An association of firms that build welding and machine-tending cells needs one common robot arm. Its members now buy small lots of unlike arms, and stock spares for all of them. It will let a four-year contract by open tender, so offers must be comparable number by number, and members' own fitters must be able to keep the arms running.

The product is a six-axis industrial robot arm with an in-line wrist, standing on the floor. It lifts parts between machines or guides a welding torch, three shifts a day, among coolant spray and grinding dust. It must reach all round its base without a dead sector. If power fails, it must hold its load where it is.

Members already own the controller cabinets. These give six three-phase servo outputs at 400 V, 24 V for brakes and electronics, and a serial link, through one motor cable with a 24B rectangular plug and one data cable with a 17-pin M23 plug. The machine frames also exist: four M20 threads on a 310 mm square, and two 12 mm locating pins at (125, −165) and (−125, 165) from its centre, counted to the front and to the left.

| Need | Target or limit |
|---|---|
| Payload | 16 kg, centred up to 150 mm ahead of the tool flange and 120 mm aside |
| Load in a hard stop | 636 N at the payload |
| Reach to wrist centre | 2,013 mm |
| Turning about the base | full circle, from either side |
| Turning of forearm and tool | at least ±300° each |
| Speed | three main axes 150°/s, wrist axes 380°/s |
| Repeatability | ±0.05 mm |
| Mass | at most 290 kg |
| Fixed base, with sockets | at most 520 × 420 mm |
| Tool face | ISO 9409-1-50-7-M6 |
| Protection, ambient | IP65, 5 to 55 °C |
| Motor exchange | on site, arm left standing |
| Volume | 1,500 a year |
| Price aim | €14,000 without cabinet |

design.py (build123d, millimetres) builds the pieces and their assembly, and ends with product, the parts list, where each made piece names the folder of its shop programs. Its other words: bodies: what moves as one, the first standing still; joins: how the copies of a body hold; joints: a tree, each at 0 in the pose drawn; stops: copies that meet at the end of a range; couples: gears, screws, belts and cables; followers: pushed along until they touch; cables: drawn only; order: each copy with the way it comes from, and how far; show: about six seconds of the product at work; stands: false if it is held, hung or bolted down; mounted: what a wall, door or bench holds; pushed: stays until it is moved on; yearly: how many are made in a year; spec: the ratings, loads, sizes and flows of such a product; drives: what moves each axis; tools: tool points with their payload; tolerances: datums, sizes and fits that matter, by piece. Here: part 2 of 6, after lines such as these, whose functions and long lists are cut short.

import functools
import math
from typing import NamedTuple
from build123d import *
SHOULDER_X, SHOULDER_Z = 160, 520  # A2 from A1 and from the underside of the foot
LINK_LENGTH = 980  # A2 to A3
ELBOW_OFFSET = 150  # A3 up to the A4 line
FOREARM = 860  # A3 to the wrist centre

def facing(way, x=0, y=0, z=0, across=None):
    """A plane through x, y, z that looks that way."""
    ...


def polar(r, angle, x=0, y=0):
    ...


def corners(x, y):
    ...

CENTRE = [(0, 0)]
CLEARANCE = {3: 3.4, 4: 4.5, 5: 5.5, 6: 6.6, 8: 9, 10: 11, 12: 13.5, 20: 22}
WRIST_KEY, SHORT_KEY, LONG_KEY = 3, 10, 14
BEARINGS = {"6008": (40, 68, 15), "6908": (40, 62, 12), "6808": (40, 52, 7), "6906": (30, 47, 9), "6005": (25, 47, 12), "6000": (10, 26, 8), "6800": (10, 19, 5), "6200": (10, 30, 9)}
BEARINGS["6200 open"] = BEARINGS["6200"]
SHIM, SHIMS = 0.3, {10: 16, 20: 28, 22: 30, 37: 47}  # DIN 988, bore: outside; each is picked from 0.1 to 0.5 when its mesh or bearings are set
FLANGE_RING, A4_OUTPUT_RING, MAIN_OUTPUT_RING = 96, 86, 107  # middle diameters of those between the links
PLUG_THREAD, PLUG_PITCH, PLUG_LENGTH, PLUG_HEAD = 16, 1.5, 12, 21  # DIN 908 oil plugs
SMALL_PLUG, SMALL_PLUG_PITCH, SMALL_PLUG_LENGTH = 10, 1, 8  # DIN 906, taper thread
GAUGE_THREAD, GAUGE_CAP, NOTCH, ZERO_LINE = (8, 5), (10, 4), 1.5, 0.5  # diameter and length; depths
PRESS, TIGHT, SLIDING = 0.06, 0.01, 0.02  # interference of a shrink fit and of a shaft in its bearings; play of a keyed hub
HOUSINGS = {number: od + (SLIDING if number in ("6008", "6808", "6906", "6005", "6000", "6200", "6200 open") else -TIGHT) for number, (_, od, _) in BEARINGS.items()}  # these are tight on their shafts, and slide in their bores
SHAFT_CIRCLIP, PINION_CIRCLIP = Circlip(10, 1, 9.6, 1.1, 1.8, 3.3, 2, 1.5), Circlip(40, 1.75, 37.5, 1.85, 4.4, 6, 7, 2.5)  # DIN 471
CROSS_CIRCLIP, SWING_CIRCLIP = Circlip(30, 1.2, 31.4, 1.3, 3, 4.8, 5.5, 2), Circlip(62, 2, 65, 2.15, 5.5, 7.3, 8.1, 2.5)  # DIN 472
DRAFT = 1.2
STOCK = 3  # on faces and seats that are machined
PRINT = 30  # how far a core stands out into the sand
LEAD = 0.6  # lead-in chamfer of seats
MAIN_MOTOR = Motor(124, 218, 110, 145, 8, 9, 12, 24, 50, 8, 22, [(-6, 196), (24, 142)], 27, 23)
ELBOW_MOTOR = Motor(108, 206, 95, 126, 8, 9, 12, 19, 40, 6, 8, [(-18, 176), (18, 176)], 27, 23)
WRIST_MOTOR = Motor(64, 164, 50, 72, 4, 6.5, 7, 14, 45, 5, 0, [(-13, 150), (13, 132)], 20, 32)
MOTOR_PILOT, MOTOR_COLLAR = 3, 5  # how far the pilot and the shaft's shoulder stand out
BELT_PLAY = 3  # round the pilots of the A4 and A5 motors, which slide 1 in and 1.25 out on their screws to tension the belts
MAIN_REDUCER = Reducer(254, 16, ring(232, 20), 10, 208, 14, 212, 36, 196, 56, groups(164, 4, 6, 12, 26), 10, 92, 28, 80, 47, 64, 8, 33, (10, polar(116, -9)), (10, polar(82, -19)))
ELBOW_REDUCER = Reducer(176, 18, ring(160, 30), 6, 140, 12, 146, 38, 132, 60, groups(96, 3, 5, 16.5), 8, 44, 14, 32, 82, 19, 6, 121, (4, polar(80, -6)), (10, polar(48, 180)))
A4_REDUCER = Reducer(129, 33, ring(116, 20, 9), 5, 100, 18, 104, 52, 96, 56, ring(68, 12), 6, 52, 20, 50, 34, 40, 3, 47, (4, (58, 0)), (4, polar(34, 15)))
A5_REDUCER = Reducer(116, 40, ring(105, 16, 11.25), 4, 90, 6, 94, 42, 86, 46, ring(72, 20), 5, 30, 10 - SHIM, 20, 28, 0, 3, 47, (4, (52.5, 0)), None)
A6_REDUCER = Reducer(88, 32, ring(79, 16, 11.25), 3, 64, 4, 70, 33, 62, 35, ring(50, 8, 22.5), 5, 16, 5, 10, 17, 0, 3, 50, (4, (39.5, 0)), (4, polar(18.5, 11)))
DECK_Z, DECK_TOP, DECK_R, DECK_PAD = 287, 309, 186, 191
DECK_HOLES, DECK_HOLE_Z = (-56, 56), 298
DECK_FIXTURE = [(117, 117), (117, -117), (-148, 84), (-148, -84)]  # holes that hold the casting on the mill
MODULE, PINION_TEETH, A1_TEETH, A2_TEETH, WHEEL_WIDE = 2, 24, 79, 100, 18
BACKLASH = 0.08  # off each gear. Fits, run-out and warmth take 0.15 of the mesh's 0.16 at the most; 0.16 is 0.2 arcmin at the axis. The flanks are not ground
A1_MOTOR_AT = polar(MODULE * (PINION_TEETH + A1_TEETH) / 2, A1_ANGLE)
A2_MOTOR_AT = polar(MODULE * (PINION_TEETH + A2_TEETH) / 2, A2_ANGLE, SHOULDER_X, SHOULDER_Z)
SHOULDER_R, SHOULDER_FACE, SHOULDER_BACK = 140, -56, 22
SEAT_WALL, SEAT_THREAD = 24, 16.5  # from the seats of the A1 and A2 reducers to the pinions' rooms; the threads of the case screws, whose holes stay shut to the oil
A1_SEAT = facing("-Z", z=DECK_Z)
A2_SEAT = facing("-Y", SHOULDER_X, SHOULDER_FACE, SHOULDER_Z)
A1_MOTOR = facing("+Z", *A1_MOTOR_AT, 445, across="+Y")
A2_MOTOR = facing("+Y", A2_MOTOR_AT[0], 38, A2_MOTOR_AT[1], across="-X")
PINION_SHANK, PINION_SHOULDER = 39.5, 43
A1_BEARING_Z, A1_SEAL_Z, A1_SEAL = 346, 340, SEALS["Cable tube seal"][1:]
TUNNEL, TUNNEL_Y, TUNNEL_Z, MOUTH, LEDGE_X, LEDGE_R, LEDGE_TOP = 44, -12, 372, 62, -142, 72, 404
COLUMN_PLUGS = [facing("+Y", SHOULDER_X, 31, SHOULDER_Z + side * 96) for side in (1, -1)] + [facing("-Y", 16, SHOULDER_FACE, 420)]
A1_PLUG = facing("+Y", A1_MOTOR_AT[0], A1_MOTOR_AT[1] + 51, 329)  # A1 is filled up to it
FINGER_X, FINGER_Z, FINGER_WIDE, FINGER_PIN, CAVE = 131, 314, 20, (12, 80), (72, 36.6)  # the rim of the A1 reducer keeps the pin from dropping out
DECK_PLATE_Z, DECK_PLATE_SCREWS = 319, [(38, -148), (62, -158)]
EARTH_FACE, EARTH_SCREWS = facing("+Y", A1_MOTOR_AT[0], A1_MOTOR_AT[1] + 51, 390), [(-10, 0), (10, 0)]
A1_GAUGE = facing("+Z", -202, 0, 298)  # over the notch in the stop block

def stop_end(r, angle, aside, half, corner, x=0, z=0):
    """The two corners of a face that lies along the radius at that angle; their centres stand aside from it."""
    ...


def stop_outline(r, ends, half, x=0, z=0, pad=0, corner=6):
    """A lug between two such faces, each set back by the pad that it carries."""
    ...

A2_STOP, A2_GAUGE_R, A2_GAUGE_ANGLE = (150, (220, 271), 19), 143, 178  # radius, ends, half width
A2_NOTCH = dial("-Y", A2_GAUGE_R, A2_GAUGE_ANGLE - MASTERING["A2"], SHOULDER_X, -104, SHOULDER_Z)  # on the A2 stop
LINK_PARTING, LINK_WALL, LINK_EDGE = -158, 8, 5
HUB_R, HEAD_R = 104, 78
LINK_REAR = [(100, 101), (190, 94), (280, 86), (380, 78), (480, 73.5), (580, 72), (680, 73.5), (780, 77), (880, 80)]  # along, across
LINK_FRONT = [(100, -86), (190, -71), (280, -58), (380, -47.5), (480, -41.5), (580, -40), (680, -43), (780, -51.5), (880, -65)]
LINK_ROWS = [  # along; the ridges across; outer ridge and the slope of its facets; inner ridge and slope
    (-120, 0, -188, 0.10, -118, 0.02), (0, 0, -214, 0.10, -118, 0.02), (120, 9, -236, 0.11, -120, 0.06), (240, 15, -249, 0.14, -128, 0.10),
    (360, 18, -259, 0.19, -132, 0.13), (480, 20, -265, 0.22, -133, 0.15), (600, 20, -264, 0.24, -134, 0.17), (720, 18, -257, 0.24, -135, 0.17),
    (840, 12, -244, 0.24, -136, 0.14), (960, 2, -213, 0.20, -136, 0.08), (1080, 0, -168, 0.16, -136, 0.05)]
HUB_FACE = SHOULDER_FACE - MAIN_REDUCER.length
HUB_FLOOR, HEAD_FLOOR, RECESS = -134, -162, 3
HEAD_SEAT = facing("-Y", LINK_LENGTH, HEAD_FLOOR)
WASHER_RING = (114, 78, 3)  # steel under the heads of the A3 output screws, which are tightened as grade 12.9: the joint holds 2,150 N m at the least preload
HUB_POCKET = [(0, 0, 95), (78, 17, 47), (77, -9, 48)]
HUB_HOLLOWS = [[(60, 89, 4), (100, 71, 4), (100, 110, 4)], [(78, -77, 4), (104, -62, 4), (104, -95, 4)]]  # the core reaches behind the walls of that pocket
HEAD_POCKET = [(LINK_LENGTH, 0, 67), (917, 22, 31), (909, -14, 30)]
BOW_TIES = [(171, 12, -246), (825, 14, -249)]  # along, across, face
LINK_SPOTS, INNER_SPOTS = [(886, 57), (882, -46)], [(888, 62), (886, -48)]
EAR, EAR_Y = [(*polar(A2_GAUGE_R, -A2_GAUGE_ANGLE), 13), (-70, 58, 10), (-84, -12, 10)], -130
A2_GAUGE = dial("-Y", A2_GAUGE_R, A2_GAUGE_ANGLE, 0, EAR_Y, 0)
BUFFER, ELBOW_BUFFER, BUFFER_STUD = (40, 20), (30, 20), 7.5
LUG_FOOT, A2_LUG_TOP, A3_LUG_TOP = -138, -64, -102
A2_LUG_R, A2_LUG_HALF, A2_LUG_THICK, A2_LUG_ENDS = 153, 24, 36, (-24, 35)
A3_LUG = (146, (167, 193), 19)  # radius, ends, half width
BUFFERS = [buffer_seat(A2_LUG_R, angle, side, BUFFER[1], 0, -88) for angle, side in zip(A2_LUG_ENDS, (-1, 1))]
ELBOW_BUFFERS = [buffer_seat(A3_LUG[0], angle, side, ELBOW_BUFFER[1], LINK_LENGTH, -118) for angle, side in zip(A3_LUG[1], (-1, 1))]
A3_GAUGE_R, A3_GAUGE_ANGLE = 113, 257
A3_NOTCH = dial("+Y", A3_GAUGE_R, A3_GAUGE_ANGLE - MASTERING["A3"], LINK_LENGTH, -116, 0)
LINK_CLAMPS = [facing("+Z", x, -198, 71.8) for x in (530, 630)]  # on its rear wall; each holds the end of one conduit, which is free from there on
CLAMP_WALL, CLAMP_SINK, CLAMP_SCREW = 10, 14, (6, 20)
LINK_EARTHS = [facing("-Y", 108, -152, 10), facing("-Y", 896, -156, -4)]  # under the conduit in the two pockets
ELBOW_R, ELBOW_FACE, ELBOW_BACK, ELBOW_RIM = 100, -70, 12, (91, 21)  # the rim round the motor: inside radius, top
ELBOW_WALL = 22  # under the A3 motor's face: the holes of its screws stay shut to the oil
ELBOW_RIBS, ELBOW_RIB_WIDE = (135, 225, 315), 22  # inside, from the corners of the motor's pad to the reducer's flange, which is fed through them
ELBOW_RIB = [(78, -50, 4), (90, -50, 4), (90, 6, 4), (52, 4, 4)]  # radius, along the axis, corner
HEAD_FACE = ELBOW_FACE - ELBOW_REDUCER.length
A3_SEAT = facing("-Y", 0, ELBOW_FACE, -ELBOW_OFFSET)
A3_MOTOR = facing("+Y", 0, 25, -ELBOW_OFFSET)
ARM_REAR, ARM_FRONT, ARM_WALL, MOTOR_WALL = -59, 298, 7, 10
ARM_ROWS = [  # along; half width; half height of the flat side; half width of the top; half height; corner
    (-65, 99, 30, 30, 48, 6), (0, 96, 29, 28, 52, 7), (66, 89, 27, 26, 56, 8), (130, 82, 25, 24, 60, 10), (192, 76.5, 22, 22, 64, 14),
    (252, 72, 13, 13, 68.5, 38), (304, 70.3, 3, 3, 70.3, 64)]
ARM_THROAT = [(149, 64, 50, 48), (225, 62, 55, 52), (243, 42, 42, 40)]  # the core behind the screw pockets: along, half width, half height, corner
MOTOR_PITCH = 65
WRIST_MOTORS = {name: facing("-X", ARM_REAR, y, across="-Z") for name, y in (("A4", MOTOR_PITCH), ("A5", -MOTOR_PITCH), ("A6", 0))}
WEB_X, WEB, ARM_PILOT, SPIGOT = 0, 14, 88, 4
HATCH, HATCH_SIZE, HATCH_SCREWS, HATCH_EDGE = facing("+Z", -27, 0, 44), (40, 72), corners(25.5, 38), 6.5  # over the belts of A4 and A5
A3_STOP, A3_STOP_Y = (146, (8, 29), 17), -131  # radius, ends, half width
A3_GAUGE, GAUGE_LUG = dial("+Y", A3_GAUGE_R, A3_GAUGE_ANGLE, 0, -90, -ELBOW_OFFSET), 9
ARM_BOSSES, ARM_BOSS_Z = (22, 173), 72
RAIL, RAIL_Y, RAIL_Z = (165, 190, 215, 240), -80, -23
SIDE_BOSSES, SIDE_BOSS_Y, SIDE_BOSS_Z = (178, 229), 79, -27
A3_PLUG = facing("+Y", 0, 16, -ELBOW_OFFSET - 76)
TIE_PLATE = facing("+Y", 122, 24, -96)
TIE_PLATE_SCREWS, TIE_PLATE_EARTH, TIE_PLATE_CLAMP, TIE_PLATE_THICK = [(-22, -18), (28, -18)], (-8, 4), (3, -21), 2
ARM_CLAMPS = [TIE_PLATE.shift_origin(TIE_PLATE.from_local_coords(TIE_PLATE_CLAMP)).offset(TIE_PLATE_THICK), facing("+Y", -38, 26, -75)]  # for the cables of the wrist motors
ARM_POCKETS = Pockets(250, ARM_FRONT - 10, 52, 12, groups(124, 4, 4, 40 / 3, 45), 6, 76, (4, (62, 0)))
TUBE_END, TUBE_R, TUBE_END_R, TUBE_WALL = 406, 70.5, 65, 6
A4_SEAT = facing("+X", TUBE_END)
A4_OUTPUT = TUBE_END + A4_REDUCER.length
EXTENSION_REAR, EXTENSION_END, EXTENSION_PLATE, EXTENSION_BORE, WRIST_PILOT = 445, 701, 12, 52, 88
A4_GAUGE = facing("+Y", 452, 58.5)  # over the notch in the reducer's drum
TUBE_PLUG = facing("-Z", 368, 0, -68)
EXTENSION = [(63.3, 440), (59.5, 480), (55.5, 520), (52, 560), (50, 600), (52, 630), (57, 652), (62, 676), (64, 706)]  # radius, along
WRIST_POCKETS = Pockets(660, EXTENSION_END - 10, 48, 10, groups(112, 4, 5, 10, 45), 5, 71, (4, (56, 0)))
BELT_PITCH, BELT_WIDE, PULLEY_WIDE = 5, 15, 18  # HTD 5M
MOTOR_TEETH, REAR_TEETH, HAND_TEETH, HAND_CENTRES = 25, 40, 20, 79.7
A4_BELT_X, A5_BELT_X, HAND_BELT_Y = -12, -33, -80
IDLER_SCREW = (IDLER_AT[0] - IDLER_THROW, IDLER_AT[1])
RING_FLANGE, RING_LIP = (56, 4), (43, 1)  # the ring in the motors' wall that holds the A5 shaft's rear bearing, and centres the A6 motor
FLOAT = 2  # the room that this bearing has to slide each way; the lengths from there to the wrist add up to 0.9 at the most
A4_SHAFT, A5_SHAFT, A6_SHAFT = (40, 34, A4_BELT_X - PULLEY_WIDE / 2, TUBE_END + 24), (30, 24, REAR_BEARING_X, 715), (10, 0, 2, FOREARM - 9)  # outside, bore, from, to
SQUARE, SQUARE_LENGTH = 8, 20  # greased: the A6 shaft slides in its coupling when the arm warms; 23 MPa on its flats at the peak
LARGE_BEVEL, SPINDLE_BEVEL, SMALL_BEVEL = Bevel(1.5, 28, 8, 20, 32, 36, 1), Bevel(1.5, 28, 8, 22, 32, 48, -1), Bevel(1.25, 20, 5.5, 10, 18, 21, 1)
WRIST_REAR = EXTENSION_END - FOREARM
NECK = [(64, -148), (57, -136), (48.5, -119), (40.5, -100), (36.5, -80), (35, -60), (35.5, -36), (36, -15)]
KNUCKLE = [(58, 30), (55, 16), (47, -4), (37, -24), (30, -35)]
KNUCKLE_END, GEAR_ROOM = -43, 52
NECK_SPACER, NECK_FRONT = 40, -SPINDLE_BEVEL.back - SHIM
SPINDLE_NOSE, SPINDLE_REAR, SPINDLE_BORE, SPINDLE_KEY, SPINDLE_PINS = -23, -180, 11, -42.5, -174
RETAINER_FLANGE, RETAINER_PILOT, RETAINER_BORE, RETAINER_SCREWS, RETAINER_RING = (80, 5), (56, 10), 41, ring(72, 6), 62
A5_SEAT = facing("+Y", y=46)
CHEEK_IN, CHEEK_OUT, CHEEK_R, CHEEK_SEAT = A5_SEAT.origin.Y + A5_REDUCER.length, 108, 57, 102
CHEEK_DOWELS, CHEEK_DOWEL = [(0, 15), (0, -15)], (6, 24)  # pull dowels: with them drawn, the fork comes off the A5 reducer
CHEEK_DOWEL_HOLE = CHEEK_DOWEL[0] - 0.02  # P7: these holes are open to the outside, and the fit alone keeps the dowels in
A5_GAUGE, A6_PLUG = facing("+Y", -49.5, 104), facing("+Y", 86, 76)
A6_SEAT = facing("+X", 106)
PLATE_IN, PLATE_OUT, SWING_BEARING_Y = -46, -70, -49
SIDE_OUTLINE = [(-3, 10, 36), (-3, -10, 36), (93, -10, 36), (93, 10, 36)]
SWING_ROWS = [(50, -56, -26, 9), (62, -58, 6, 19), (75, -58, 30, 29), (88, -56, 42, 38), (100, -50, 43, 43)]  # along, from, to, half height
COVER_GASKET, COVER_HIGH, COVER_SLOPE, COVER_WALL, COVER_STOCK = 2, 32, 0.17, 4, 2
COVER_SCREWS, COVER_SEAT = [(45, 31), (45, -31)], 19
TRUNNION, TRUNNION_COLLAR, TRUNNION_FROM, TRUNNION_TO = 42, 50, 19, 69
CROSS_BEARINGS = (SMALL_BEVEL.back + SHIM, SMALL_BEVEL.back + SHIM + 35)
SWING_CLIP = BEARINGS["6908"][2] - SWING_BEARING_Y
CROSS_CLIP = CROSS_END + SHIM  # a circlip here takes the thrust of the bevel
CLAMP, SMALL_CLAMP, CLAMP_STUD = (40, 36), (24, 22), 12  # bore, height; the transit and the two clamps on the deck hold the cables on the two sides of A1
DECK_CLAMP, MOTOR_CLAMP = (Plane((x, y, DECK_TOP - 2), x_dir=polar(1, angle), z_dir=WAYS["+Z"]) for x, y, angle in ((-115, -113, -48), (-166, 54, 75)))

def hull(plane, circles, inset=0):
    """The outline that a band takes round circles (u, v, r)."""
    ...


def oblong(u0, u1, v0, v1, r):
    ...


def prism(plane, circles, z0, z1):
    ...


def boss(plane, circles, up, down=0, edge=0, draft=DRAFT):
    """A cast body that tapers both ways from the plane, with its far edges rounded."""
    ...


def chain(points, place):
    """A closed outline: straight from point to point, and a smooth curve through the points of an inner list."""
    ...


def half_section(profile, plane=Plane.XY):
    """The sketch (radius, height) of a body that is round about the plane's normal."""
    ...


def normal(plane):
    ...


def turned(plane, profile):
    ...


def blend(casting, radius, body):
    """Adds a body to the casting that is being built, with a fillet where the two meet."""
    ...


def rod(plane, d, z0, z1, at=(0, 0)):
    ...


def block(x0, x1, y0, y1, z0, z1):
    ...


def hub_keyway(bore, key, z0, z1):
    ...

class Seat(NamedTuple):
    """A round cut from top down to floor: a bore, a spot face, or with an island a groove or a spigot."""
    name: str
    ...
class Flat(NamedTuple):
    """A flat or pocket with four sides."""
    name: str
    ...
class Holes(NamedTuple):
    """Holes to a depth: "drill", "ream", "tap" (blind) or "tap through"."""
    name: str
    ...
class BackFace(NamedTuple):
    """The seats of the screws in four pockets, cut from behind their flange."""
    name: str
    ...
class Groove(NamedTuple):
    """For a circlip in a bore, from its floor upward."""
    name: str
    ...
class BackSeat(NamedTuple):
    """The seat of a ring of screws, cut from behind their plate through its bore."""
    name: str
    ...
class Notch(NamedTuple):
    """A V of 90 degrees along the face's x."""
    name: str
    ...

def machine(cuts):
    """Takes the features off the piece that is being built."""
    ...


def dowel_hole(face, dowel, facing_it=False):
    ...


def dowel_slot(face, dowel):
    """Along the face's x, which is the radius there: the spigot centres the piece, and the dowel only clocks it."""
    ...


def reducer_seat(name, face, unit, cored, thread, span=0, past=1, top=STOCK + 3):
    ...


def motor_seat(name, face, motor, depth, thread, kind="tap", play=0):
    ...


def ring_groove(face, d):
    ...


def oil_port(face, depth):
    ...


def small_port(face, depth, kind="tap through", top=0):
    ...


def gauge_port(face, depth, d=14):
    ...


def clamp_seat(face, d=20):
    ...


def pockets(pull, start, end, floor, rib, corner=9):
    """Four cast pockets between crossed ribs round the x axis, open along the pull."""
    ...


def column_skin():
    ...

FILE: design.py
@functools.cache
def column_cores():
    (mx, my), (px, pz) = A1_MOTOR_AT, A2_MOTOR_AT
    cored, wheel, floor = MAIN_REDUCER.pilot / 2 - STOCK, MODULE * A1_TEETH / 2 + 7, DECK_Z + SEAT_WALL - A1_MOTOR.origin.Z
    with BuildPart() as turret:  # A1 gear room, pinion tower and cable tunnel
        revolve(half_section([(0, DECK_Z - PRINT), (cored, DECK_Z - PRINT), (cored, DECK_Z + 29), (wheel, DECK_Z + 46), (wheel, A1_SEAL_Z - 2), (32, A1_SEAL_Z - 2), (32, 390), (20, 397), (0, 397)]), Axis.Z)
        revolve(half_section([(0, floor), (31, floor), (31, -84), (38, -77), (38, -12), (MAIN_MOTOR.pilot / 2 - STOCK, -8), (MAIN_MOTOR.pilot / 2 - STOCK, PRINT), (0, PRINT)], A1_MOTOR), normal(A1_MOTOR))
        add(rod(facing("-X", 0, TUNNEL_Y, TUNNEL_Z), TUNNEL, -10, 104))
        add(boss(Plane.XZ, oblong(LEDGE_X - 15, -96, TUNNEL_Z - TUNNEL / 2 - 1.5, TUNNEL_Z + TUNNEL / 2 + 1.5, 12), MOUTH, 14, edge=9))  # its mouth
        add(turned(Plane.XY, [(0, 352), (92, 352), (92, 356), (78, 366), (0, 371)]) & block(-14, 100, -100, 100, 0, 400))  # hollow of the dome
    with BuildPart() as shoulder:  # A2 gear room
        add(prism(Plane.XZ, [(SHOULDER_X, SHOULDER_Z, MODULE * A2_TEETH / 2 + 8), (px - 6, pz, 44), (22, 424, 18)], 10 - SHOULDER_BACK, -SHOULDER_FACE - SEAT_WALL))
        add(prism(Plane.XZ, [(64, 418, 14), (116, 384, 16), (160, 424, 14)], 8, -SHOULDER_FACE - SEAT_WALL))  # sump
        add(rod(A2_SEAT, 2 * cored, -26, PRINT))
        add(rod(A2_MOTOR, MAIN_MOTOR.pilot - 2 * STOCK, -30, PRINT))
    return turret.part, shoulder.part


COLUMN_CUTS = [
    *reducer_seat("A1", A1_SEAT, MAIN_REDUCER, MAIN_REDUCER.pilot - 2 * STOCK, SEAT_THREAD, span=430),
    Seat("cable tube seal", facing("-Z", z=A1_SEAL_Z - 2), A1_SEAL[0], -A1_SEAL[1] - 2, top=1, cored=62, fit=True),
    Holes("stop finger pin", A1_SEAT, [(FINGER_X, 0)], FINGER_PIN[0], FINGER_PIN[1] + 1, "ream"),
    Holes("clamping holes", A1_SEAT, DECK_FIXTURE, CLEARANCE[6], DECK_TOP - DECK_Z + 3),
    *reducer_seat("A2", A2_SEAT, MAIN_REDUCER, MAIN_REDUCER.pilot - 2 * STOCK, SEAT_THREAD, past=12, top=SHOULDER_FACE - A2_NOTCH.origin.Y + STOCK),
    Flat("face of the A2 stop", facing("-Y", SHOULDER_X, A2_NOTCH.origin.Y, SHOULDER_Z), (150, 102), at=[polar(A2_GAUGE_R - 2, sum(A2_STOP[1]) / 2)]), Notch("A2 zero", A2_NOTCH, 44), *oil_port(COLUMN_PLUGS[2], 26),
    Flat("A2 motor face", A2_MOTOR, (127, 127)), *motor_seat("A2", A2_MOTOR, MAIN_MOTOR, MOTOR_PILOT + 1, 15),
    *oil_port(COLUMN_PLUGS[0], 21), *oil_port(COLUMN_PLUGS[1], 21), *oil_port(A1_PLUG, 22),
    Flat("A1 motor face", A1_MOTOR, (160, 136), at=[(0, 5)]), *motor_seat("A1", A1_MOTOR, MAIN_MOTOR, MOTOR_PILOT + 1, 21, "tap through"),
    Seat("A1 pinion bearing", facing("+Z", *A1_MOTOR_AT, A1_BEARING_Z), HOUSINGS["6008"], -1, top=26, cored=60, fit=True, mouth=24),
    *gauge_port(A1_GAUGE, A1_GAUGE.origin.Z - DECK_Z + 1),
    Flat("earth face", EARTH_FACE, (48, 42), top=3, at=[(0, 7)]), Holes("earth screws", EARTH_FACE, EARTH_SCREWS, 6, 10, "tap"),
    Flat("pad for the conduit's plate", facing("+Z", 40, -156, DECK_PLATE_Z), (96, 44)),
    Holes("conduit plate screws", facing("+Z", z=DECK_PLATE_Z), DECK_PLATE_SCREWS, 8, 14, "tap"),
    *clamp_seat(DECK_CLAMP), *clamp_seat(MOTOR_CLAMP, 16),
    Flat("cave for the stop finger", facing("+X", FINGER_X - 19, 0, FINGER_Z + CAVE[1] / 2), CAVE, top=77, corner=9.5),
    *(Holes("lifting threads", facing(way, 0, y, DECK_HOLE_Z), [(x, 0) for x in DECK_HOLES], 10, 18, "tap") for way, y in (("+Y", DECK_PAD), ("-Y", -DECK_PAD)))]


def make_column():
    with BuildPart() as column:
        add(column_skin())
        add(column_cores(), mode=Mode.SUBTRACT)
        machine(COLUMN_CUTS)
    return column.part


# ---- Link arm: drawn to both sides, round one long core
LINK_PLANE = facing("-Y", y=LINK_PARTING)
LINK_PRINT, LINK_CORE_TOP = 262, -146


def link_body(wall):
    """The side outline, drafted, within the four ridged facets."""
    def outline(h):
        inset, plane = wall + abs(h) * math.tan(math.radians(DRAFT)), LINK_PLANE.offset(h)
        hub = [plane.from_local_coords(polar(HUB_R - inset, a)) for a in (89, 180, 282)]
        head = [plane.from_local_coords(polar(HEAD_R - inset, a, LINK_LENGTH)) for a in (-98, 0, 87)]
        front, rear = ([plane.from_local_coords((x, z - math.copysign(inset, z))) for x, z in edge] for edge in (LINK_FRONT, LINK_REAR[::-1]))
        along = lambda a: Vector(polar(1, a)[0], 0, polar(1, a)[1])
        return Wire([Edge.make_three_point_arc(*hub), Edge.make_spline([hub[2], *front, head[0]], [along(12), along(-8)]),
                     Edge.make_three_point_arc(*head), Edge.make_spline([head[2], *rear, hub[0]], [along(177), along(179)])])

    def section(x, z, outer, fall, inner, rise, reach=112):
        outer, inner = outer + wall, inner - wall
        return Wire.make_polygon([(x, outer, z), (x, outer + fall * reach, z + reach), (x, inner - rise * reach, z + reach),
                                  (x, inner, z), (x, inner - rise * reach, z - reach), (x, outer + fall * reach, z - reach)])

    rows = [row for row in LINK_ROWS if not wall or 0 <= row[0] <= LINK_LENGTH]
    return Solid.make_loft([outline(h) for h in (-60, 0, 120)], ruled=True) & Solid.make_loft([section(*row) for row in rows])

@functools.cache
def link_skin():
    body = link_body(0)
    rims = [e for e in body.edges() if abs((e @ 0.5).Y - LINK_PARTING) > 1 and sum(abs(f.normal_at(e @ 0.5).Y) < 0.1 for f in body.faces() if e in f.edges()) == 1]
    with BuildPart() as skin:
        add(body.fillet(LINK_EDGE, rims))
        add(boss(facing("+Y", y=HUB_FACE - 16), [(0, 0, HUB_R - 1)], 16 + RECESS + STOCK))
        add(boss(facing("+Y", LINK_LENGTH, HEAD_FACE - 14), [(0, 0, HEAD_R - 3)], 14 + RECESS + STOCK))
        add(boss(facing("+Y", y=EAR_Y), EAR, 16, edge=3))  # ear for the A2 gauge
        for x, z, y in BOW_TIES:
            for s in (1, -1):
                add(boss(facing("-Y", x, y + 14, z), [(0, s * 2, 5), (10, s * 20, 5), (-10, s * 20, 5)], 14, edge=1.2, draft=5))
        for x, z in LINK_SPOTS:
            add(boss(facing("-Y", x, -215, z), [(0, 0, 11)], 13, edge=1.2, draft=5))
        for x, z in INNER_SPOTS:
            add(boss(facing("+Y", x, -146, z), [(0, 0, 11)], 9, edge=1.2, draft=5))
        foot = facing("-Y", y=LUG_FOOT)
        for angle, s in zip(A2_LUG_ENDS, (1, -1)):
            face, back = stop_end(A2_LUG_R, angle, s * (BUFFER[1] + 6), A2_LUG_HALF, 6), stop_end(A2_LUG_R, angle, s * (BUFFER[1] + A2_LUG_THICK - 14), A2_LUG_HALF - 1, 14)
            blend(skin, 5, boss(foot, face + back, 0, A2_LUG_TOP - LUG_FOOT, 4))
        add(boss(foot, stop_outline(*A3_LUG, LINK_LENGTH, pad=ELBOW_BUFFER[1], corner=4), 4, A3_LUG_TOP - LUG_FOOT, 2))
        add(boss(A3_NOTCH.offset(-26), [(0, 0, 14)], 26 + 2, edge=2, draft=6))
    return skin.part


def link_pockets(reach):
    return [boss(facing("-Y", y=floor), circles, reach + floor) for floor, circles in ((HUB_FLOOR - 2, HUB_POCKET), (HEAD_FLOOR - 2, HEAD_POCKET))]


@functools.cache
def link_core():
    with BuildPart() as core:
        add(link_body(LINK_WALL) & block(96, 912, -300, LINK_CORE_TOP, -200, 200).fuse(*(prism(facing("-Y", y=LINK_CORE_TOP), circles, 0, 100) for circles in HUB_HOLLOWS)))
        add(link_pockets(LINK_PRINT))
        add(turned(facing("-Y", y=HUB_FLOOR), [(0, -12), [(20, -12), (52, -7), (69, 3)], (0, 3)]))  # dish inside the screws
        add([boss(face.offset(-28), [(0, 0, 15)], 28 + 2, draft=8) for face in LINK_EARTHS], mode=Mode.SUBTRACT)
        add([rod(face, 24, -CLAMP_WALL, 0) for face in LINK_CLAMPS], mode=Mode.SUBTRACT)
    return core.part


LINK_CUTS = [
    Seat("hub rim", facing("+Y", y=HUB_FACE + RECESS), 2 * HUB_R + 4, 0, cored=MAIN_REDUCER.output - 20),
    Seat("A2 output pilot", facing("+Y", y=HUB_FACE + RECESS), MAIN_REDUCER.output, -RECESS, fit=True),
    Seat("head rim", facing("+Y", LINK_LENGTH, HEAD_FACE + RECESS), 2 * HEAD_R, 0, cored=ELBOW_REDUCER.output - 20),
    Seat("A3 output pilot", facing("+Y", LINK_LENGTH, HEAD_FACE + RECESS), ELBOW_REDUCER.output, -RECESS, fit=True),
    *(Holes("buffer", face, CENTRE, 8, BUFFER_STUD + 2, "tap") for face in BUFFERS + ELBOW_BUFFERS),
    Seat("face of the A3 notch", A3_NOTCH, 28, 0), Notch("A3 zero", A3_NOTCH, 28), gauge_port(A2_GAUGE, 17)[1],
    *(Holes("clamp screw", face, CENTRE, CLEARANCE[CLAMP_SCREW[0]], CLAMP_WALL + 1, top=0.5, sink=CLAMP_SINK) for face in LINK_CLAMPS),
    *(cut for face in LINK_EARTHS for cut in (Seat("earth face", face, 24, 0), Holes("earth screw", face, CENTRE, 6, 10, "tap"))),
    dowel_hole(facing("+Y", y=HUB_FACE), MAIN_REDUCER.output_dowel, True), dowel_hole(facing("+Y", LINK_LENGTH, HEAD_FACE), ELBOW_REDUCER.output_dowel, True),
    Seat("A2 screw seats", facing("-Y", y=HUB_FLOOR), 183, 0, cored=120),
    Seat("A3 screw seats", HEAD_SEAT, WASHER_RING[0] + 2, 0, island=WASHER_RING[1] - 2),
    Holes("A2 output screws", facing("-Y", y=HUB_FLOOR), MAIN_REDUCER.output_screws, CLEARANCE[10], HUB_FACE - HUB_FLOOR + 1),
    Holes("A3 output screws", HEAD_SEAT, ELBOW_REDUCER.output_screws, CLEARANCE[8], HEAD_FACE - HEAD_FLOOR + 1),
    *(Holes("bow tie threads", facing("-Y", x, y, z), [(0, 15), (0, -15)], 6, 19, "tap through") for x, z, y in BOW_TIES)]


def make_link_arm():
    with BuildPart() as link:
        add(link_skin())
        add(link_core(), mode=Mode.SUBTRACT)
        machine(LINK_CUTS)
    return link.part


# ---- Arm housing: drawn to both sides from its middle plane
def arm_body(wall, rows):
    def section(x, wide, side, top, high, r):
        circles = [(0, s * (high - r), r) for s in (1, -1)] + [(*p, r) for p in corners(top, high - r - 0.05 * top) + corners(wide - r, side)]
        return hull(facing("+X", x), circles, wall)

    return Solid.make_loft([section(*row) for row in rows])


GAUGE_RIB = [(*polar(99, A3_GAUGE_ANGLE + s * 6, 0, -ELBOW_OFFSET), 7) for s in (1, -1)]
GAUGE_LUG_OUTLINE = [*((u, v, 4.5) for u, v, _ in GAUGE_RIB), (A3_GAUGE.origin.X, A3_GAUGE.origin.Z, 10)]


@functools.cache
def arm_skin():
    side, z3, p = Plane.XZ, -ELBOW_OFFSET, ARM_POCKETS
    with BuildPart() as skin:
        add(arm_body(0, ARM_ROWS))
        add(boss(side, oblong(ARM_REAR - 4, ARM_FRONT + 4, -120, 120, 10), 120, 120), mode=Mode.INTERSECT)
        add(pockets("Y", p.start, p.seat - 2.5, p.floor, p.rib), mode=Mode.SUBTRACT)
        add(boss(side, [(0, z3, ELBOW_R + 1)], 52, ELBOW_RIM[1], 5) + boss(side, oblong(-46, 46, -64, -44, 4), 0, ELBOW_RIM[1] - 5) - boss(facing("+Y", 0, ELBOW_BACK, z3), [(0, 0, ELBOW_RIM[0])], 20, draft=-8))
        blend(skin, 6, boss(side, [(0, z3, ELBOW_REDUCER.od / 2 + 3)], STOCK - ELBOW_FACE))
        add(boss(side, [(10, z3 + 5, 84), (148, -110, 24), (176, -44, 10), (-46, -44, 10)], 44, 10, 6))  # web from the elbow to the arm
        blend(skin, 3, boss(side, oblong(-55, 55, z3 - 55, z3 + 55, 16), 0, A3_MOTOR.origin.Y + STOCK))
        add(boss(side, stop_outline(*A3_STOP, 0, z3, corner=7), -A3_STOP_Y, 0, 3))  # A3 stop
        blend(skin, 4, boss(side, [(*polar(r, a, 0, z3), 9) for r, a in ((112, 14), (140, 13), (140, 24), (112, 23))], 112, 0, 4))  # its buttress
        add([boss(side, GAUGE_RIB, GAUGE_LUG - A3_GAUGE.origin.Y), boss(side.offset(-A3_GAUGE.origin.Y), GAUGE_LUG_OUTLINE, GAUGE_LUG)])  # lug for the A3 gauge
        add(boss(side, oblong(88, 162, -128, -66, 10), 0, TIE_PLATE.origin.Y + 2))
        add(boss(side, [(ARM_CLAMPS[1].origin.X, ARM_CLAMPS[1].origin.Z, 10)], 0, ARM_CLAMPS[1].origin.Y + 2))
        add(boss(side, [(0, A3_PLUG.origin.Z, 16)], 0, A3_PLUG.origin.Y + 2))
        add(boss(facing("-Y", y=-56), [(x, RAIL_Z, 11) for x in (RAIL[0], RAIL[-1])], -56 - RAIL_Y + 2))
        for x in SIDE_BOSSES:
            blend(skin, 6, boss(facing("+Y", x, 54, SIDE_BOSS_Z), [(-6, 0, 11), (6, 0, 11)], SIDE_BOSS_Y - 54, edge=2))
        for x in ARM_BOSSES:
            blend(skin, 3, boss(side, oblong(x - 14, x + 14, 46, ARM_BOSS_Z, 3), 15, 15, 2, draft=2))
    return skin.part


@functools.cache
def arm_cores():
    axis, cored, seat = facing("+X"), WRIST_MOTOR.pilot - 2 * STOCK, BEARINGS["6808"][1] / 2 - STOCK
    with BuildPart() as tunnel:
        add(arm_body(ARM_WALL, [(x, *row, max(r, ARM_WALL + 2)) for x, *row, r in ARM_ROWS[1:6]]) & block(WEB_X + WEB, 150, -100, 100, -60, 60).fuse(block(149, 222, -100, 100, -8, 44)))
        add(block(WEB_X, ARM_BOSSES[0] + 20, -100, 100, 42, 60), mode=Mode.SUBTRACT)  # metal under the rear boss
        add(Solid.make_loft([hull(facing("+X", x), oblong(-w, w, -h, h, r)) for x, w, h, r in ARM_THROAT], ruled=True))
        add(rod(axis, ARM_PILOT - 2 * STOCK, 140, ARM_FRONT + PRINT))
        revolve(half_section([(0, WEB_X - 2), (seat, WEB_X - 2), (seat, WEB_X + 7), (seat + 7, WEB_X + WEB + 1), (0, WEB_X + WEB + 1)], axis), Axis.X)  # its cone leads the bearing in
        add(prism(axis, [(MOTOR_PITCH, 0, 26), (0, 4, 34), (-MOTOR_PITCH, 0, 26), (0, -4, 34)], ARM_REAR + MOTOR_WALL, WEB_X))
        add([rod(face, cored, -MOTOR_WALL - 2, PRINT) for face in WRIST_MOTORS.values()])
    with BuildPart() as elbow:
        pilot, motor, deep = ELBOW_REDUCER.pilot / 2 - STOCK, ELBOW_MOTOR.pilot / 2 - STOCK, A3_MOTOR.origin.Y - ELBOW_FACE
        revolve(half_section([(0, PRINT), (pilot, PRINT), (pilot, -22), (86, -28), (86, ELBOW_WALL - deep), (motor, ELBOW_WALL - deep), (motor, -deep - PRINT), (0, -deep - PRINT)], A3_SEAT), normal(A3_SEAT))
        add(boss(Plane.XZ, [(30, -ELBOW_OFFSET, 40), (146, -108, 15), (154, -78, 9), (40, -74, 9)], 36, 2))  # hollow of the web
        for u, w in (polar(1, angle) for angle in ELBOW_RIBS):
            add(prism(Plane((0, 0, -ELBOW_OFFSET), x_dir=(u, 0, w), z_dir=(-w, 0, u)), ELBOW_RIB, -ELBOW_RIB_WIDE / 2, ELBOW_RIB_WIDE / 2), mode=Mode.SUBTRACT)
    return tunnel.part, elbow.part


ARM_CUTS = [
    *reducer_seat("A3", A3_SEAT, ELBOW_REDUCER, ELBOW_REDUCER.pilot - 2 * STOCK, 14, span=0)[1:],
    Seat("A3 reducer face", A3_SEAT, ELBOW_REDUCER.od + 8, 0, cored=ELBOW_REDUCER.pilot - 2 * STOCK),
    Flat("rail", facing("-Y", sum(RAIL) / 4, RAIL_Y, RAIL_Z), (110, 30)),
    Holes("rail threads", facing("-Y", 0, RAIL_Y, RAIL_Z), [(x, 0) for x in RAIL], 6, 12, "tap"),
    Flat("A3 motor face", A3_MOTOR, (118, 118)), *motor_seat("A3", A3_MOTOR, ELBOW_MOTOR, MOTOR_PILOT + 1, 15), *oil_port(A3_PLUG, 16),
    Flat("tie plate pad", TIE_PLATE, (96, 74)), Holes("tie plate screws", TIE_PLATE, [*TIE_PLATE_SCREWS, TIE_PLATE_EARTH], 6, 12, "tap"),
    Holes("cable clamp", TIE_PLATE, [TIE_PLATE_CLAMP], 8, CLAMP_STUD, "tap"), *clamp_seat(ARM_CLAMPS[1], 22),
    Holes("side threads", facing("+Y", 0, SIDE_BOSS_Y, SIDE_BOSS_Z), [(x, 0) for x in SIDE_BOSSES], 6, 10, "tap"),
    Holes("top threads", facing("+Z", z=ARM_BOSS_Z), [(x, 0) for x in ARM_BOSSES], 8, 13, "tap"),
    Flat("wrist motor face", WRIST_MOTORS["A6"], (106, 204), free=True),
    *(cut for name, face in WRIST_MOTORS.items() for cut in motor_seat(name, face, WRIST_MOTOR, MOTOR_WALL + 1, 7.3, play=BELT_PLAY)),
    Seat("flange of the bearing ring", WRIST_MOTORS["A6"], RING_FLANGE[0] + 0.5, -RING_FLANGE[1], cored=WRIST_MOTOR.pilot - 2 * STOCK),
    Seat("A4 shaft bearing", facing("-X", WEB_X), HOUSINGS["6808"], -WEB + 1, top=2, cored=BEARINGS["6808"][1] - 2 * STOCK, fit=True, mouth=1),
    Flat("face of the hatch", HATCH.shift_origin(HATCH.origin - Vector(4, 0, 0)), (74, 126), top=10), Flat("hatch", HATCH.offset(-14), HATCH_SIZE, top=14.5, corner=HATCH_EDGE),
    Holes("hatch screws", HATCH, HATCH_SCREWS, 4, 9, "tap"),
    Holes("zeroing gauge", facing("-Y", *(A3_GAUGE.origin - Vector(0, GAUGE_LUG, 0))), CENTRE, GAUGE_THREAD[0], GAUGE_LUG + 1.5, "tap through"),
    Seat("front face", facing("+X", ARM_FRONT), 146, 0, cored=ARM_PILOT - 2 * STOCK, free=True),
    Seat("forearm pilot", facing("+X", ARM_FRONT), ARM_PILOT, -SPIGOT - 1, cored=ARM_PILOT - 2 * STOCK, fit=True),
    ring_groove(facing("+X", ARM_FRONT), FLANGE_RING), dowel_hole(facing("+X", ARM_FRONT), ARM_POCKETS.dowel),
    BackFace("screw seats", facing("+X", ARM_POCKETS.seat), ARM_POCKETS.cutter_r),
    Holes("forearm screws", facing("+X", ARM_FRONT), ARM_POCKETS.screws, CLEARANCE[6], ARM_FRONT - ARM_POCKETS.seat + 1)]


def make_arm_housing():
    with BuildPart() as arm:
        add(arm_skin())
        add(arm_cores(), mode=Mode.SUBTRACT)
        machine(ARM_CUTS)
    return arm.part


# ---- Forearm tube: drawn to both sides
def tube_skin():
    rear, front = ARM_FRONT - SPIGOT - STOCK - 1, TUBE_END + STOCK + 1
    with BuildPart() as skin:
        revolve(half_section([(0, rear - 1), (TUBE_R, rear - 1), (TUBE_R, ARM_FRONT + 10), (TUBE_R - 0.8, ARM_FRONT + 11), (TUBE_R - 1, ARM_FRONT + 30),
                              (TUBE_END_R + 0.8, TUBE_END - 5), (TUBE_END_R, TUBE_END - 4), (TUBE_END_R, front + 1), (0, front + 1)], facing("+X")), Axis.X)
        add(boss(Plane.XZ, oblong(rear, front, -90, 90, 10), 90, 90), mode=Mode.INTERSECT)
    return skin.part


def tube_core():
    rear, front = ARM_PILOT / 2 - 6, A4_REDUCER.pilot / 2 - STOCK
    return turned(facing("+X"), [(0, ARM_FRONT - PRINT), (rear, ARM_FRONT - PRINT), (rear, ARM_FRONT + 8), (55, ARM_FRONT + 14), (TUBE_R - TUBE_WALL - 1, ARM_FRONT + 22),
                                 (TUBE_END_R - TUBE_WALL + 1, TUBE_END - 26), (front, TUBE_END - 19), (front, TUBE_END + PRINT), (0, TUBE_END + PRINT)])


TUBE_CUTS = [
    Seat("rear spigot end", facing("-X", ARM_FRONT - SPIGOT), 146, 0, cored=70, free=True),
    Seat("rear face and spigot", facing("-X", ARM_FRONT - SPIGOT), 146, -SPIGOT, top=1, island=ARM_PILOT - 0.04, fit=True, free=True),
    Holes("forearm screws", facing("-X", ARM_FRONT), ARM_POCKETS.screws, 6, 12, "tap"), dowel_slot(facing("-X", ARM_FRONT), ARM_POCKETS.dowel),
    small_port(TUBE_PLUG, TUBE_WALL + 3),
    *reducer_seat("A4", A4_SEAT, A4_REDUCER, A4_REDUCER.pilot - 2 * STOCK - 2, 14, span=136, past=5)]  # bored right through the cast rim


def make_forearm_tube():
    with BuildPart() as tube:
        add(tube_skin())
        add(tube_core(), mode=Mode.SUBTRACT)
        machine(TUBE_CUTS)
    return tube.part


# ---- Forearm extension: drawn to both sides
DRUM_ROOM = A4_REDUCER.drum + 2  # the rim reaches over the reducer's drum
A4_PILOT = facing("-X", TUBE_END + A4_REDUCER.drum_length + 1)


@functools.cache
def extension_skin():
    p, (_, x0), (_, x1) = WRIST_POCKETS, EXTENSION[0], EXTENSION[-1]
    with BuildPart() as skin:
        revolve(half_section([(0, x0 - 1), EXTENSION, (0, x1 + 1)], facing("+X")), Axis.X)
        add(boss(Plane.XZ, oblong(x0 + 1, x1 - 1, -90, 90, 10), 90, 90), mode=Mode.INTERSECT)
        add(pockets("Y", p.start, p.seat - 2.5, p.floor, p.rib, corner=7), mode=Mode.SUBTRACT)
    return skin.part


def extension_core():
    front, plate, rim, bore, floor = WRIST_PILOT / 2 - 2, A4_OUTPUT + EXTENSION_PLATE + 2, DRUM_ROOM / 2 - STOCK, EXTENSION_BORE / 2 - STOCK, A4_PILOT.origin.X - STOCK
    return turned(facing("+X"), [(0, EXTENSION_REAR - PRINT), (rim, EXTENSION_REAR - PRINT), (rim, floor), (bore, floor), (bore, plate), (47, plate),
                                 [(52, plate + 6), *((r - TUBE_WALL, x) for r, x in EXTENSION[2:5]), (42, 640), (front, 664)], (front, EXTENSION_END + PRINT), (0, EXTENSION_END + PRINT)])


EXTENSION_CUTS = [
    Seat("rear rim", facing("-X", EXTENSION_REAR), 132, 0, cored=DRUM_ROOM - 20, free=True),
    Seat("room for the drum", facing("-X", EXTENSION_REAR), DRUM_ROOM, EXTENSION_REAR - A4_PILOT.origin.X, cored=A4_REDUCER.output - 30),
    Seat("A4 output pilot", A4_PILOT, A4_REDUCER.output, A4_PILOT.origin.X - A4_OUTPUT, cored=EXTENSION_BORE - 2 * STOCK, fit=True),
    Seat("bore", facing("-X", A4_OUTPUT), EXTENSION_BORE, -EXTENSION_PLATE - 3, top=1, cored=EXTENSION_BORE - 2 * STOCK),
    BackSeat("A4 screw seats", facing("-X", A4_OUTPUT + EXTENSION_PLATE), 82),
    Holes("A4 output screws", facing("-X", A4_OUTPUT), A4_REDUCER.output_screws, CLEARANCE[6], EXTENSION_PLATE + 1), dowel_hole(facing("-X", A4_OUTPUT), A4_REDUCER.output_dowel, True),
    *gauge_port(A4_GAUGE, 6.5, 12),
    Seat("front face", facing("+X", EXTENSION_END), 132, 0, cored=WRIST_PILOT - 4, free=True),
    Seat("wrist pilot", facing("+X", EXTENSION_END), WRIST_PILOT, -SPIGOT - 1, cored=WRIST_PILOT - 4, fit=True),
    ring_groove(facing("+X", EXTENSION_END), FLANGE_RING), dowel_hole(facing("+X", EXTENSION_END), WRIST_POCKETS.dowel),
    BackFace("screw seats", facing("+X", WRIST_POCKETS.seat), WRIST_POCKETS.cutter_r),
    Holes("wrist screws", facing("+X", EXTENSION_END), WRIST_POCKETS.screws, CLEARANCE[5], EXTENSION_END - WRIST_POCKETS.seat + 1)]


def make_forearm_extension():
    with BuildPart() as extension:
        add(extension_skin())
        add(extension_core(), mode=Mode.SUBTRACT)
        machine(EXTENSION_CUTS)
    return extension.part


# ---- Wrist body: drawn up and down from the plane of A4 and A5
WRIST_PLUG, WRIST_BORE, RETAINER_FACE = facing("-Z", 0, 12, -47), RETAINER_PILOT[0] - 2 * STOCK, facing("-X", WRIST_REAR - SPIGOT)


@functools.cache
def wrist_skin():
    rear, seat = WRIST_REAR - SPIGOT - STOCK, A5_SEAT.origin.Y + STOCK
    neck = turned(facing("+X"), [(0, rear - 3), (NECK[0][0], rear - 3), NECK, (0, NECK[-1][1])])
    knuckle = turned(facing("+Y"), [(0, seat + 3), (KNUCKLE[0][0], seat + 3), KNUCKLE, (KNUCKLE[-1][0], KNUCKLE_END - 6), (0, KNUCKLE_END - 6)])
    drafted = lambda x0, x1, y0, y1: boss(Plane.XY, oblong(x0, x1, y0, y1, 3), 70, 70)
    with BuildPart() as skin:
        add(neck & drafted(rear - 0.5, 20, -90, 90))
        blend(skin, 6, knuckle & drafted(-90, 90, KNUCKLE_END - STOCK, seat + 0.5))
        add(pockets("Z", -138, -106, 43, 8, corner=5), mode=Mode.SUBTRACT)
        add(boss(WRIST_PLUG.offset(2), [(0, 0, 13)], 20, draft=-3), mode=Mode.SUBTRACT)
    return skin.part


@functools.cache
def wrist_core():
    pilot, seat, neck = A5_REDUCER.pilot / 2 - STOCK, A5_SEAT.origin.Y, BEARINGS["6005"][1] / 2 - STOCK
    with BuildPart() as core:
        revolve(half_section([(0, seat + PRINT), (pilot, seat + PRINT), (pilot, seat - 18), (36, 14), (GEAR_ROOM / 2, -12), (TRUNNION / 2 - STOCK, -16), (TRUNNION / 2 - STOCK, KNUCKLE_END - PRINT), (0, KNUCKLE_END - PRINT)], facing("+Y")), Axis.Y)
        revolve(half_section([(0, WRIST_REAR - PRINT), (WRIST_BORE / 2, WRIST_REAR - PRINT), (WRIST_BORE / 2, -146), (36, -142), (32, -122), (neck, -113), (neck, -99),
                              (27, -95), (26, -66), (neck, -62), (neck, -46), (GEAR_ROOM / 2, -41), (GEAR_ROOM / 2 - 1, -5), (0, -5)], facing("+X")), Axis.X)
    return core.part


WRIST_CUTS = [
    Seat("rear spigot end", RETAINER_FACE, 134, 0, cored=WRIST_BORE - 2, free=True),
    Seat("rear face and spigot", RETAINER_FACE, 134, -SPIGOT, top=1, island=WRIST_PILOT - 0.04, fit=True, free=True),
    Holes("wrist screws", facing("-X", WRIST_REAR), WRIST_POCKETS.screws, 5, 12, "tap"), dowel_slot(facing("-X", WRIST_REAR), WRIST_POCKETS.dowel),
    Seat("retainer pilot", RETAINER_FACE, RETAINER_PILOT[0], -RETAINER_PILOT[1] - 1, cored=WRIST_BORE, fit=True), ring_groove(RETAINER_FACE, RETAINER_RING),
    Holes("retainer screws", RETAINER_FACE, RETAINER_SCREWS, 4, 11, "tap"),
    Seat("spindle bearings", facing("-X", NECK_FRONT), HOUSINGS["6005"], 0, top=71, cored=41, fit=True, mouth=69),
    Seat("way for the bevel", facing("-X", NECK_FRONT), 45, -5, top=1, cored=41),
    *reducer_seat("A5", A5_SEAT, A5_REDUCER, A5_REDUCER.pilot - 2 * STOCK, 12, span=122),
    Seat("trunnion face", facing("-Y", y=KNUCKLE_END), 64, 0, cored=34),
    Seat("trunnion seat", facing("-Y", y=KNUCKLE_END), TRUNNION, TRUNNION_FROM - 1 + KNUCKLE_END, cored=34, fit=True),
    Seat("oil plug seat", WRIST_PLUG, 23, 0, top=3), Holes("oil plug", WRIST_PLUG, CENTRE, PLUG_THREAD, 18, "tap through", PLUG_PITCH)]


def make_wrist_body():
    with BuildPart() as wrist:
        add(wrist_skin())
        add(wrist_core(), mode=Mode.SUBTRACT)
        machine(WRIST_CUTS)
    return wrist.part


# ---- Swing housing: a fork, drawn up and down
SIDE_FACE, CHEEK_FACE = facing("-Y", y=PLATE_OUT), facing("+Y", y=CHEEK_SEAT)
CROSS_CORE, SWING_CORE = 24, 50

@functools.cache
def swing_skin():
    front, hub = A6_SEAT.origin.X, A6_REDUCER.od / 2
    ends = sorted(u + math.copysign(r, u) for u, _, r in SIDE_OUTLINE[1:3])
    bow = boss(Plane.XY, oblong(-160, front - 3, -60, CHEEK_OUT + 0.6, 66), 62, 62) - boss(Plane.XY, oblong(-180, 76, -80, CHEEK_IN - STOCK, 24), 64, 64, draft=-DRAFT)
    fork = bow & prism(facing("+Y"), [(0, 0, CHEEK_R), (100, 0, 39)], 0, 120) & boss(Plane.XY, oblong(-90, 140, 23.5, 140, 3), 70, 70)
    rims = [e for e in fork.edges() if e.length > 15 and (abs((e @ 0.5).Z) > 38.5 or (e @ 0.5).X < -20) and abs((e @ 0.5).Z) > 1 and ((e @ 0.5).Y > 100 or (e @ 0.5).X > 80 and (e @ 0.5).Y > 26)]
    with BuildPart() as skin:
        add(prism(facing("-Y"), SIDE_OUTLINE, -PLATE_IN - 2, -PLATE_OUT + 5) & boss(Plane.XY, oblong(ends[0] + 0.1, ends[1] - 0.1, PLATE_OUT - STOCK - 0.5, PLATE_IN, 2), 60, 60))
        blend(skin, 6, Solid.make_loft([Wire([Edge.make_ellipse((y1 - y0) / 2, high, facing("+X", x, (y0 + y1) / 2))]) for x, y0, y1, high in SWING_ROWS]))
        add(turned(facing("-Y", HAND_CENTRES), [(0, -2), (21, 0), (24, 52), (0, 52)]))  # boss for the cross shaft
        add(turned(facing("+X"), [(0, 84), (hub - 9, 86), (hub, 96), (hub, front + 6), (0, front + 6)]) & boss(Plane.XY, oblong(60, front + STOCK + 0.5, -60, 60, 3), 60, 60))
        add(fork.fillet(4, rims))
    return skin.part


def swing_core():
    pilot, front = A6_REDUCER.pilot / 2 - STOCK, A6_SEAT.origin.X
    with BuildPart() as core:
        revolve(half_section([(0, 73), (11, 73), (19, 82), (pilot, 98), (pilot, front + PRINT), (0, front + PRINT)], facing("+X")), Axis.X)
        add(rod(facing("-Y", HAND_CENTRES), CROSS_CORE, 0, PRINT - PLATE_OUT))
    return [core.part, rod(facing("-Y"), SWING_CORE, -PLATE_IN - 14, PRINT - PLATE_OUT)]


SWING_CUTS = [
    Flat("cover face", SIDE_FACE.shift_origin((43, PLATE_OUT, 0)), (180, 100), free=True),
    Seat("way for the trunnion", SIDE_FACE, 56, PLATE_OUT - PLATE_IN - 1, cored=SWING_CORE),
    Seat("A5 support bearing", SIDE_FACE, HOUSINGS["6908"], PLATE_OUT - SWING_BEARING_Y, cored=56, fit=True),
    Seat("way for the bevel", SIDE_FACE, 28, PLATE_OUT + 6, at=[(HAND_CENTRES, 0)], cored=CROSS_CORE),
    Seat("cross shaft bearings", SIDE_FACE, HOUSINGS["6200"], PLATE_OUT + CROSS_BEARINGS[0], at=[(HAND_CENTRES, 0)], cored=28, fit=True),
    Groove("cross shaft circlip", SIDE_FACE, CROSS_CIRCLIP, PLATE_OUT + CROSS_CLIP, [(HAND_CENTRES, 0)]), Groove("support bearing circlip", SIDE_FACE, SWING_CIRCLIP, PLATE_OUT + SWING_CLIP),
    Holes("cover screws", SIDE_FACE, COVER_SCREWS, 6, 12, "tap"), Holes("idler screw", SIDE_FACE, [IDLER_SCREW], 4, 11, "tap"),
    Seat("oil plug seat", A6_PLUG, 14, 0, top=24), small_port(A6_PLUG, SMALL_PLUG_LENGTH + 2, "tap"), Holes("oil way", A6_PLUG, CENTRE, 8, 59),
    *gauge_port(A5_GAUGE, A5_GAUGE.origin.Y - CHEEK_IN + 1, 12),
    Seat("screw groove", CHEEK_FACE, 83, 0, top=8, island=61),
    Holes("A5 output screws", CHEEK_FACE, A5_REDUCER.output_screws, CLEARANCE[5], CHEEK_SEAT - CHEEK_IN + 1),
    Holes("dowels", facing("+Y", y=CHEEK_OUT), CHEEK_DOWELS, CHEEK_DOWEL_HOLE, CHEEK_OUT - CHEEK_IN + 1, "ream", top=1),
    *(Flat("inner face of the cheek", facing(way, -8, CHEEK_IN - 10, 0).offset(-1), (142, 20), top=60, corner=9.5) for way in ("+Z", "-Z")),
    Seat("A6 reducer face", A6_SEAT, A6_REDUCER.od + 2, 0, cored=A6_REDUCER.pilot - 2 * STOCK),
    *reducer_seat("A6", A6_SEAT, A6_REDUCER, A6_REDUCER.pilot - 2 * STOCK, 9)[1:]]


def make_swing_housing():
    with BuildPart() as swing:
        add(swing_skin())
        add(swing_core(), mode=Mode.SUBTRACT)
        machine(SWING_CUTS)
    return swing.part


# ---- Wrist cover: a ridged tray, open at z = 0
def cover_body(wall, edge):
    tray = boss(Plane.XY.offset(-COVER_STOCK - wall), [(u, v, r - wall) for u, v, r in SIDE_OUTLINE], 60, draft=2.5)
    ridge = COVER_HIGH - wall
    roof = Solid.extrude(Face(chain([(-60, -20), (60, -20), (60, ridge - 60 * COVER_SLOPE), (0, ridge), (-60, ridge - 60 * COVER_SLOPE)], lambda p: Vector(-60, *p))), (220, 0, 0))
    body = tray & roof
    return body.fillet(edge, [e for e in body.edges() if min(v.Z for v in e.vertices()) > 10 and abs((e @ 0.5).Y) > 1])


def cover_room():
    return cover_body(COVER_WALL, 2) - [boss(facing("-Z", u, v, COVER_HIGH), [(0, 0, 12), (0, math.copysign(14, -v), 12)], COVER_HIGH + 10, draft=2.5) for u, v in COVER_SCREWS]


COVER_CUTS = [
    Flat("rim", facing("-Z", 43), (180, 100), free=True),
    Flat("way for the belt", facing("-Z", COVER_SCREWS[0][0], 0, 17), (52, 52.5), top=17.5),
    Seat("screw heads", facing("+Z", z=COVER_SEAT), 16, 0, top=12, at=COVER_SCREWS),
    Holes("screws", facing("+Z", z=COVER_SEAT), COVER_SCREWS, CLEARANCE[6], COVER_SEAT + 1)]


def make_wrist_cover():
    with BuildPart() as cover:
        add(cover_body(0, 6))
        add(cover_room(), mode=Mode.SUBTRACT)
        machine(COVER_CUTS)
    return cover.part


# ---- Gears and shafts
def tooth_flanks(module, teeth, radii, cone=1, backlash=BACKLASH):
    """Half the angle of an involute tooth at each radius; cone: a bevel's back cone, unrolled."""
    pitch = module * teeth * cone / 2
    base = pitch * math.cos(math.radians(20))
    involute = lambda r: math.tan(a := math.acos(min(base / r, 1))) - a
    return [math.degrees((math.pi * module / 2 - backlash) / (2 * pitch) + involute(pitch) - involute(r)) * cone for r in radii]


def spur_teeth(teeth, z0, z1):
    pitch = MODULE * teeth / 2
    root, tip = pitch - 1.25 * MODULE, pitch + MODULE
    foot = max(root, pitch * math.cos(math.radians(20)))
    radii = (foot, (foot + tip) / 2, tip)
    half, edges = tooth_flanks(MODULE, teeth, radii), []
    for k in range(teeth):
        on = lambda r, a: Vector(*polar(r, 360 * k / teeth + a), z0)
        up, down = [on(r, -a) for r, a in zip(radii, half)], [on(r, a) for r, a in zip(radii, half)][::-1]
        gap = [down[-1], *([on(root, half[0]), on(root, 360 / teeth - half[0])] if foot > root else []), on(foot, 360 / teeth - half[0])]
        edges += [Edge.make_three_point_arc(*up), Edge.make_line(up[-1], down[0]), Edge.make_three_point_arc(*down), *map(Edge.make_line, gap, gap[1:])]
    return Solid.extrude(Face(Wire(edges)), (0, 0, z1 - z0))


def bore_profile(d, z0, z1):
    """A bore with a lead-in at z1."""
    return [(0, z1), (d / 2 + LEAD, z1), (d / 2, z1 - LEAD), (d / 2, z0), (0, z0)]


def clip_groove(clip, z):
    """In a shaft, from z upward."""
    return turned(Plane.XY, [*stretch(clip.groove, z, z + clip.slot), *stretch(clip.d + 2, z + clip.slot, z)])


def stretch(d, z0, z1):
    return [(d / 2, z0), (d / 2, z1)]


def wheel(teeth):
    """z = 0 is the side toward the reducer."""
    with BuildPart() as gear:
        add(spur_teeth(teeth, -WHEEL_WIDE, 0))
        revolve(half_section(bore_profile(MAIN_REDUCER.stub, -WHEEL_WIDE, 0)), Axis.Z, mode=Mode.SUBTRACT)
        add(hub_keyway(MAIN_REDUCER.stub, MAIN_REDUCER.key, -WHEEL_WIDE, 0), mode=Mode.SUBTRACT)
    return gear.part


def make_a1_wheel():
    return wheel(A1_TEETH)


def make_a2_wheel():
    return wheel(A2_TEETH)


PINION_WIDE, PINION_GRIP, PINION_RELIEF = WHEEL_WIDE + 2, 47, 32
PINION_SCREW, HUB_SCREW = (6, 8), (4, 6)  # set screws: thread, length
PINION_THREAD = Holes("set screw", facing("-X", -PINION_SHANK / 2, 0, -14), CENTRE, PINION_SCREW[0], PINION_SCREW[1] + 1, "tap through", top=0.5)
A1_PINION = A1_MOTOR.origin.Z - DECK_Z - MAIN_REDUCER.shoulder + 1 - MOTOR_COLLAR  # lengths
A2_PINION = A2_MOTOR.origin.Y - SHOULDER_FACE - MAIN_REDUCER.shoulder + 1 - MOTOR_COLLAR


PINION_BEARING = A1_BEARING_Z - A1_MOTOR.origin.Z + MOTOR_COLLAR  # on the A1 pinion, from its shoulder up to its circlip
PINION_CLIP = PINION_BEARING + BEARINGS["6008"][2]


def pinion_shank(length, bearing):
    """From the motor's end to the teeth."""
    r, seat, shoulder, teeth = PINION_SHANK / 2, (BEARINGS["6008"][0] + TIGHT) / 2, PINION_SHOULDER / 2, PINION_WIDE - length
    rest = [(r, PINION_CLIP + 6), (seat, PINION_CLIP + 5), (seat, PINION_BEARING), (shoulder, PINION_BEARING), (shoulder, teeth)] if bearing else [(r, teeth)]
    return [(r - 0.5, 0), (r, -0.5), *rest]


def pinion(length, relief):
    """It is shrunk onto the motor's shaft at 110 C, up to the shoulder at z = 0, so that no force goes through the motor; the teeth are at the far end."""
    with BuildPart() as gear:
        revolve(half_section([(0, 0), *pinion_shank(length, relief), (0, PINION_WIDE - length)]), Axis.Z)
        add(spur_teeth(PINION_TEETH, -length, PINION_WIDE - length))
        revolve(half_section(bore_profile(MAIN_MOTOR.shaft, -length, 0)), Axis.Z, mode=Mode.SUBTRACT)
        if relief:
            add([rod(Plane.XY, PINION_RELIEF, -length, -PINION_GRIP), clip_groove(PINION_CIRCLIP, PINION_CLIP)], mode=Mode.SUBTRACT)
        add(hub_keyway(MAIN_MOTOR.shaft, MAIN_MOTOR.key, -PINION_GRIP - 1 if relief else -length, 0), mode=Mode.SUBTRACT)
        machine([PINION_THREAD])
    return gear.part


def make_a1_pinion():
    return pinion(A1_PINION, True)


def make_a2_pinion():
    return pinion(A2_PINION, False)


A4_KEYS = [(A4_BELT_X, LONG_KEY), (A4_SHAFT[3] - 14, LONG_KEY)]  # where the keys lie along each shaft, and how long they are
A5_KEYS, A6_KEYS = [(A5_BELT_X, LONG_KEY)], [(FOREARM - 15, SHORT_KEY)]
CROSS_KEYS = [(15, SHORT_KEY), (-HAND_BELT_Y, LONG_KEY)]
A5_INPUT_KEY, A6_INPUT_KEY = -19, -11

# The shafts are too long for the lathe: they are chamfered as they are cut off, their seats are ground, and circlips stand for shoulders
# The aluminium round them grows more with heat than they do: each is pinned or clipped at its front end, and its rear bearing or square slides
A4_STOCK, A5_STOCK, A6_STOCK = (41, 1), (31, 1), (10.5, 0.6)  # diameter, chamfer
A4_GROUND = [[*stretch(A4_SHAFT[0] - SLIDING, A4_SHAFT[2], WEB_X - 2), *stretch(A4_SHAFT[0] + TIGHT, WEB_X - 1, WEB_X + BEARINGS["6808"][2])],
             stretch(A4_SHAFT[0] + TIGHT, TUBE_END - A4_REDUCER.stub_length - 2, A4_SHAFT[3])]
A5_GROUND = [stretch(A5_SHAFT[0] + TIGHT, A5_SHAFT[2], A5_BELT_X + PULLEY_WIDE / 2 + 2 * FLOAT), stretch(A5_SHAFT[0] + PRESS / 2, FOREARM + SPINDLE_REAR - 2, A5_SHAFT[3])]
SQUARE_END, A6_SHOULDER = A6_SHAFT[2] + SQUARE_LENGTH, FOREARM - SMALL_BEVEL.back - SHIM
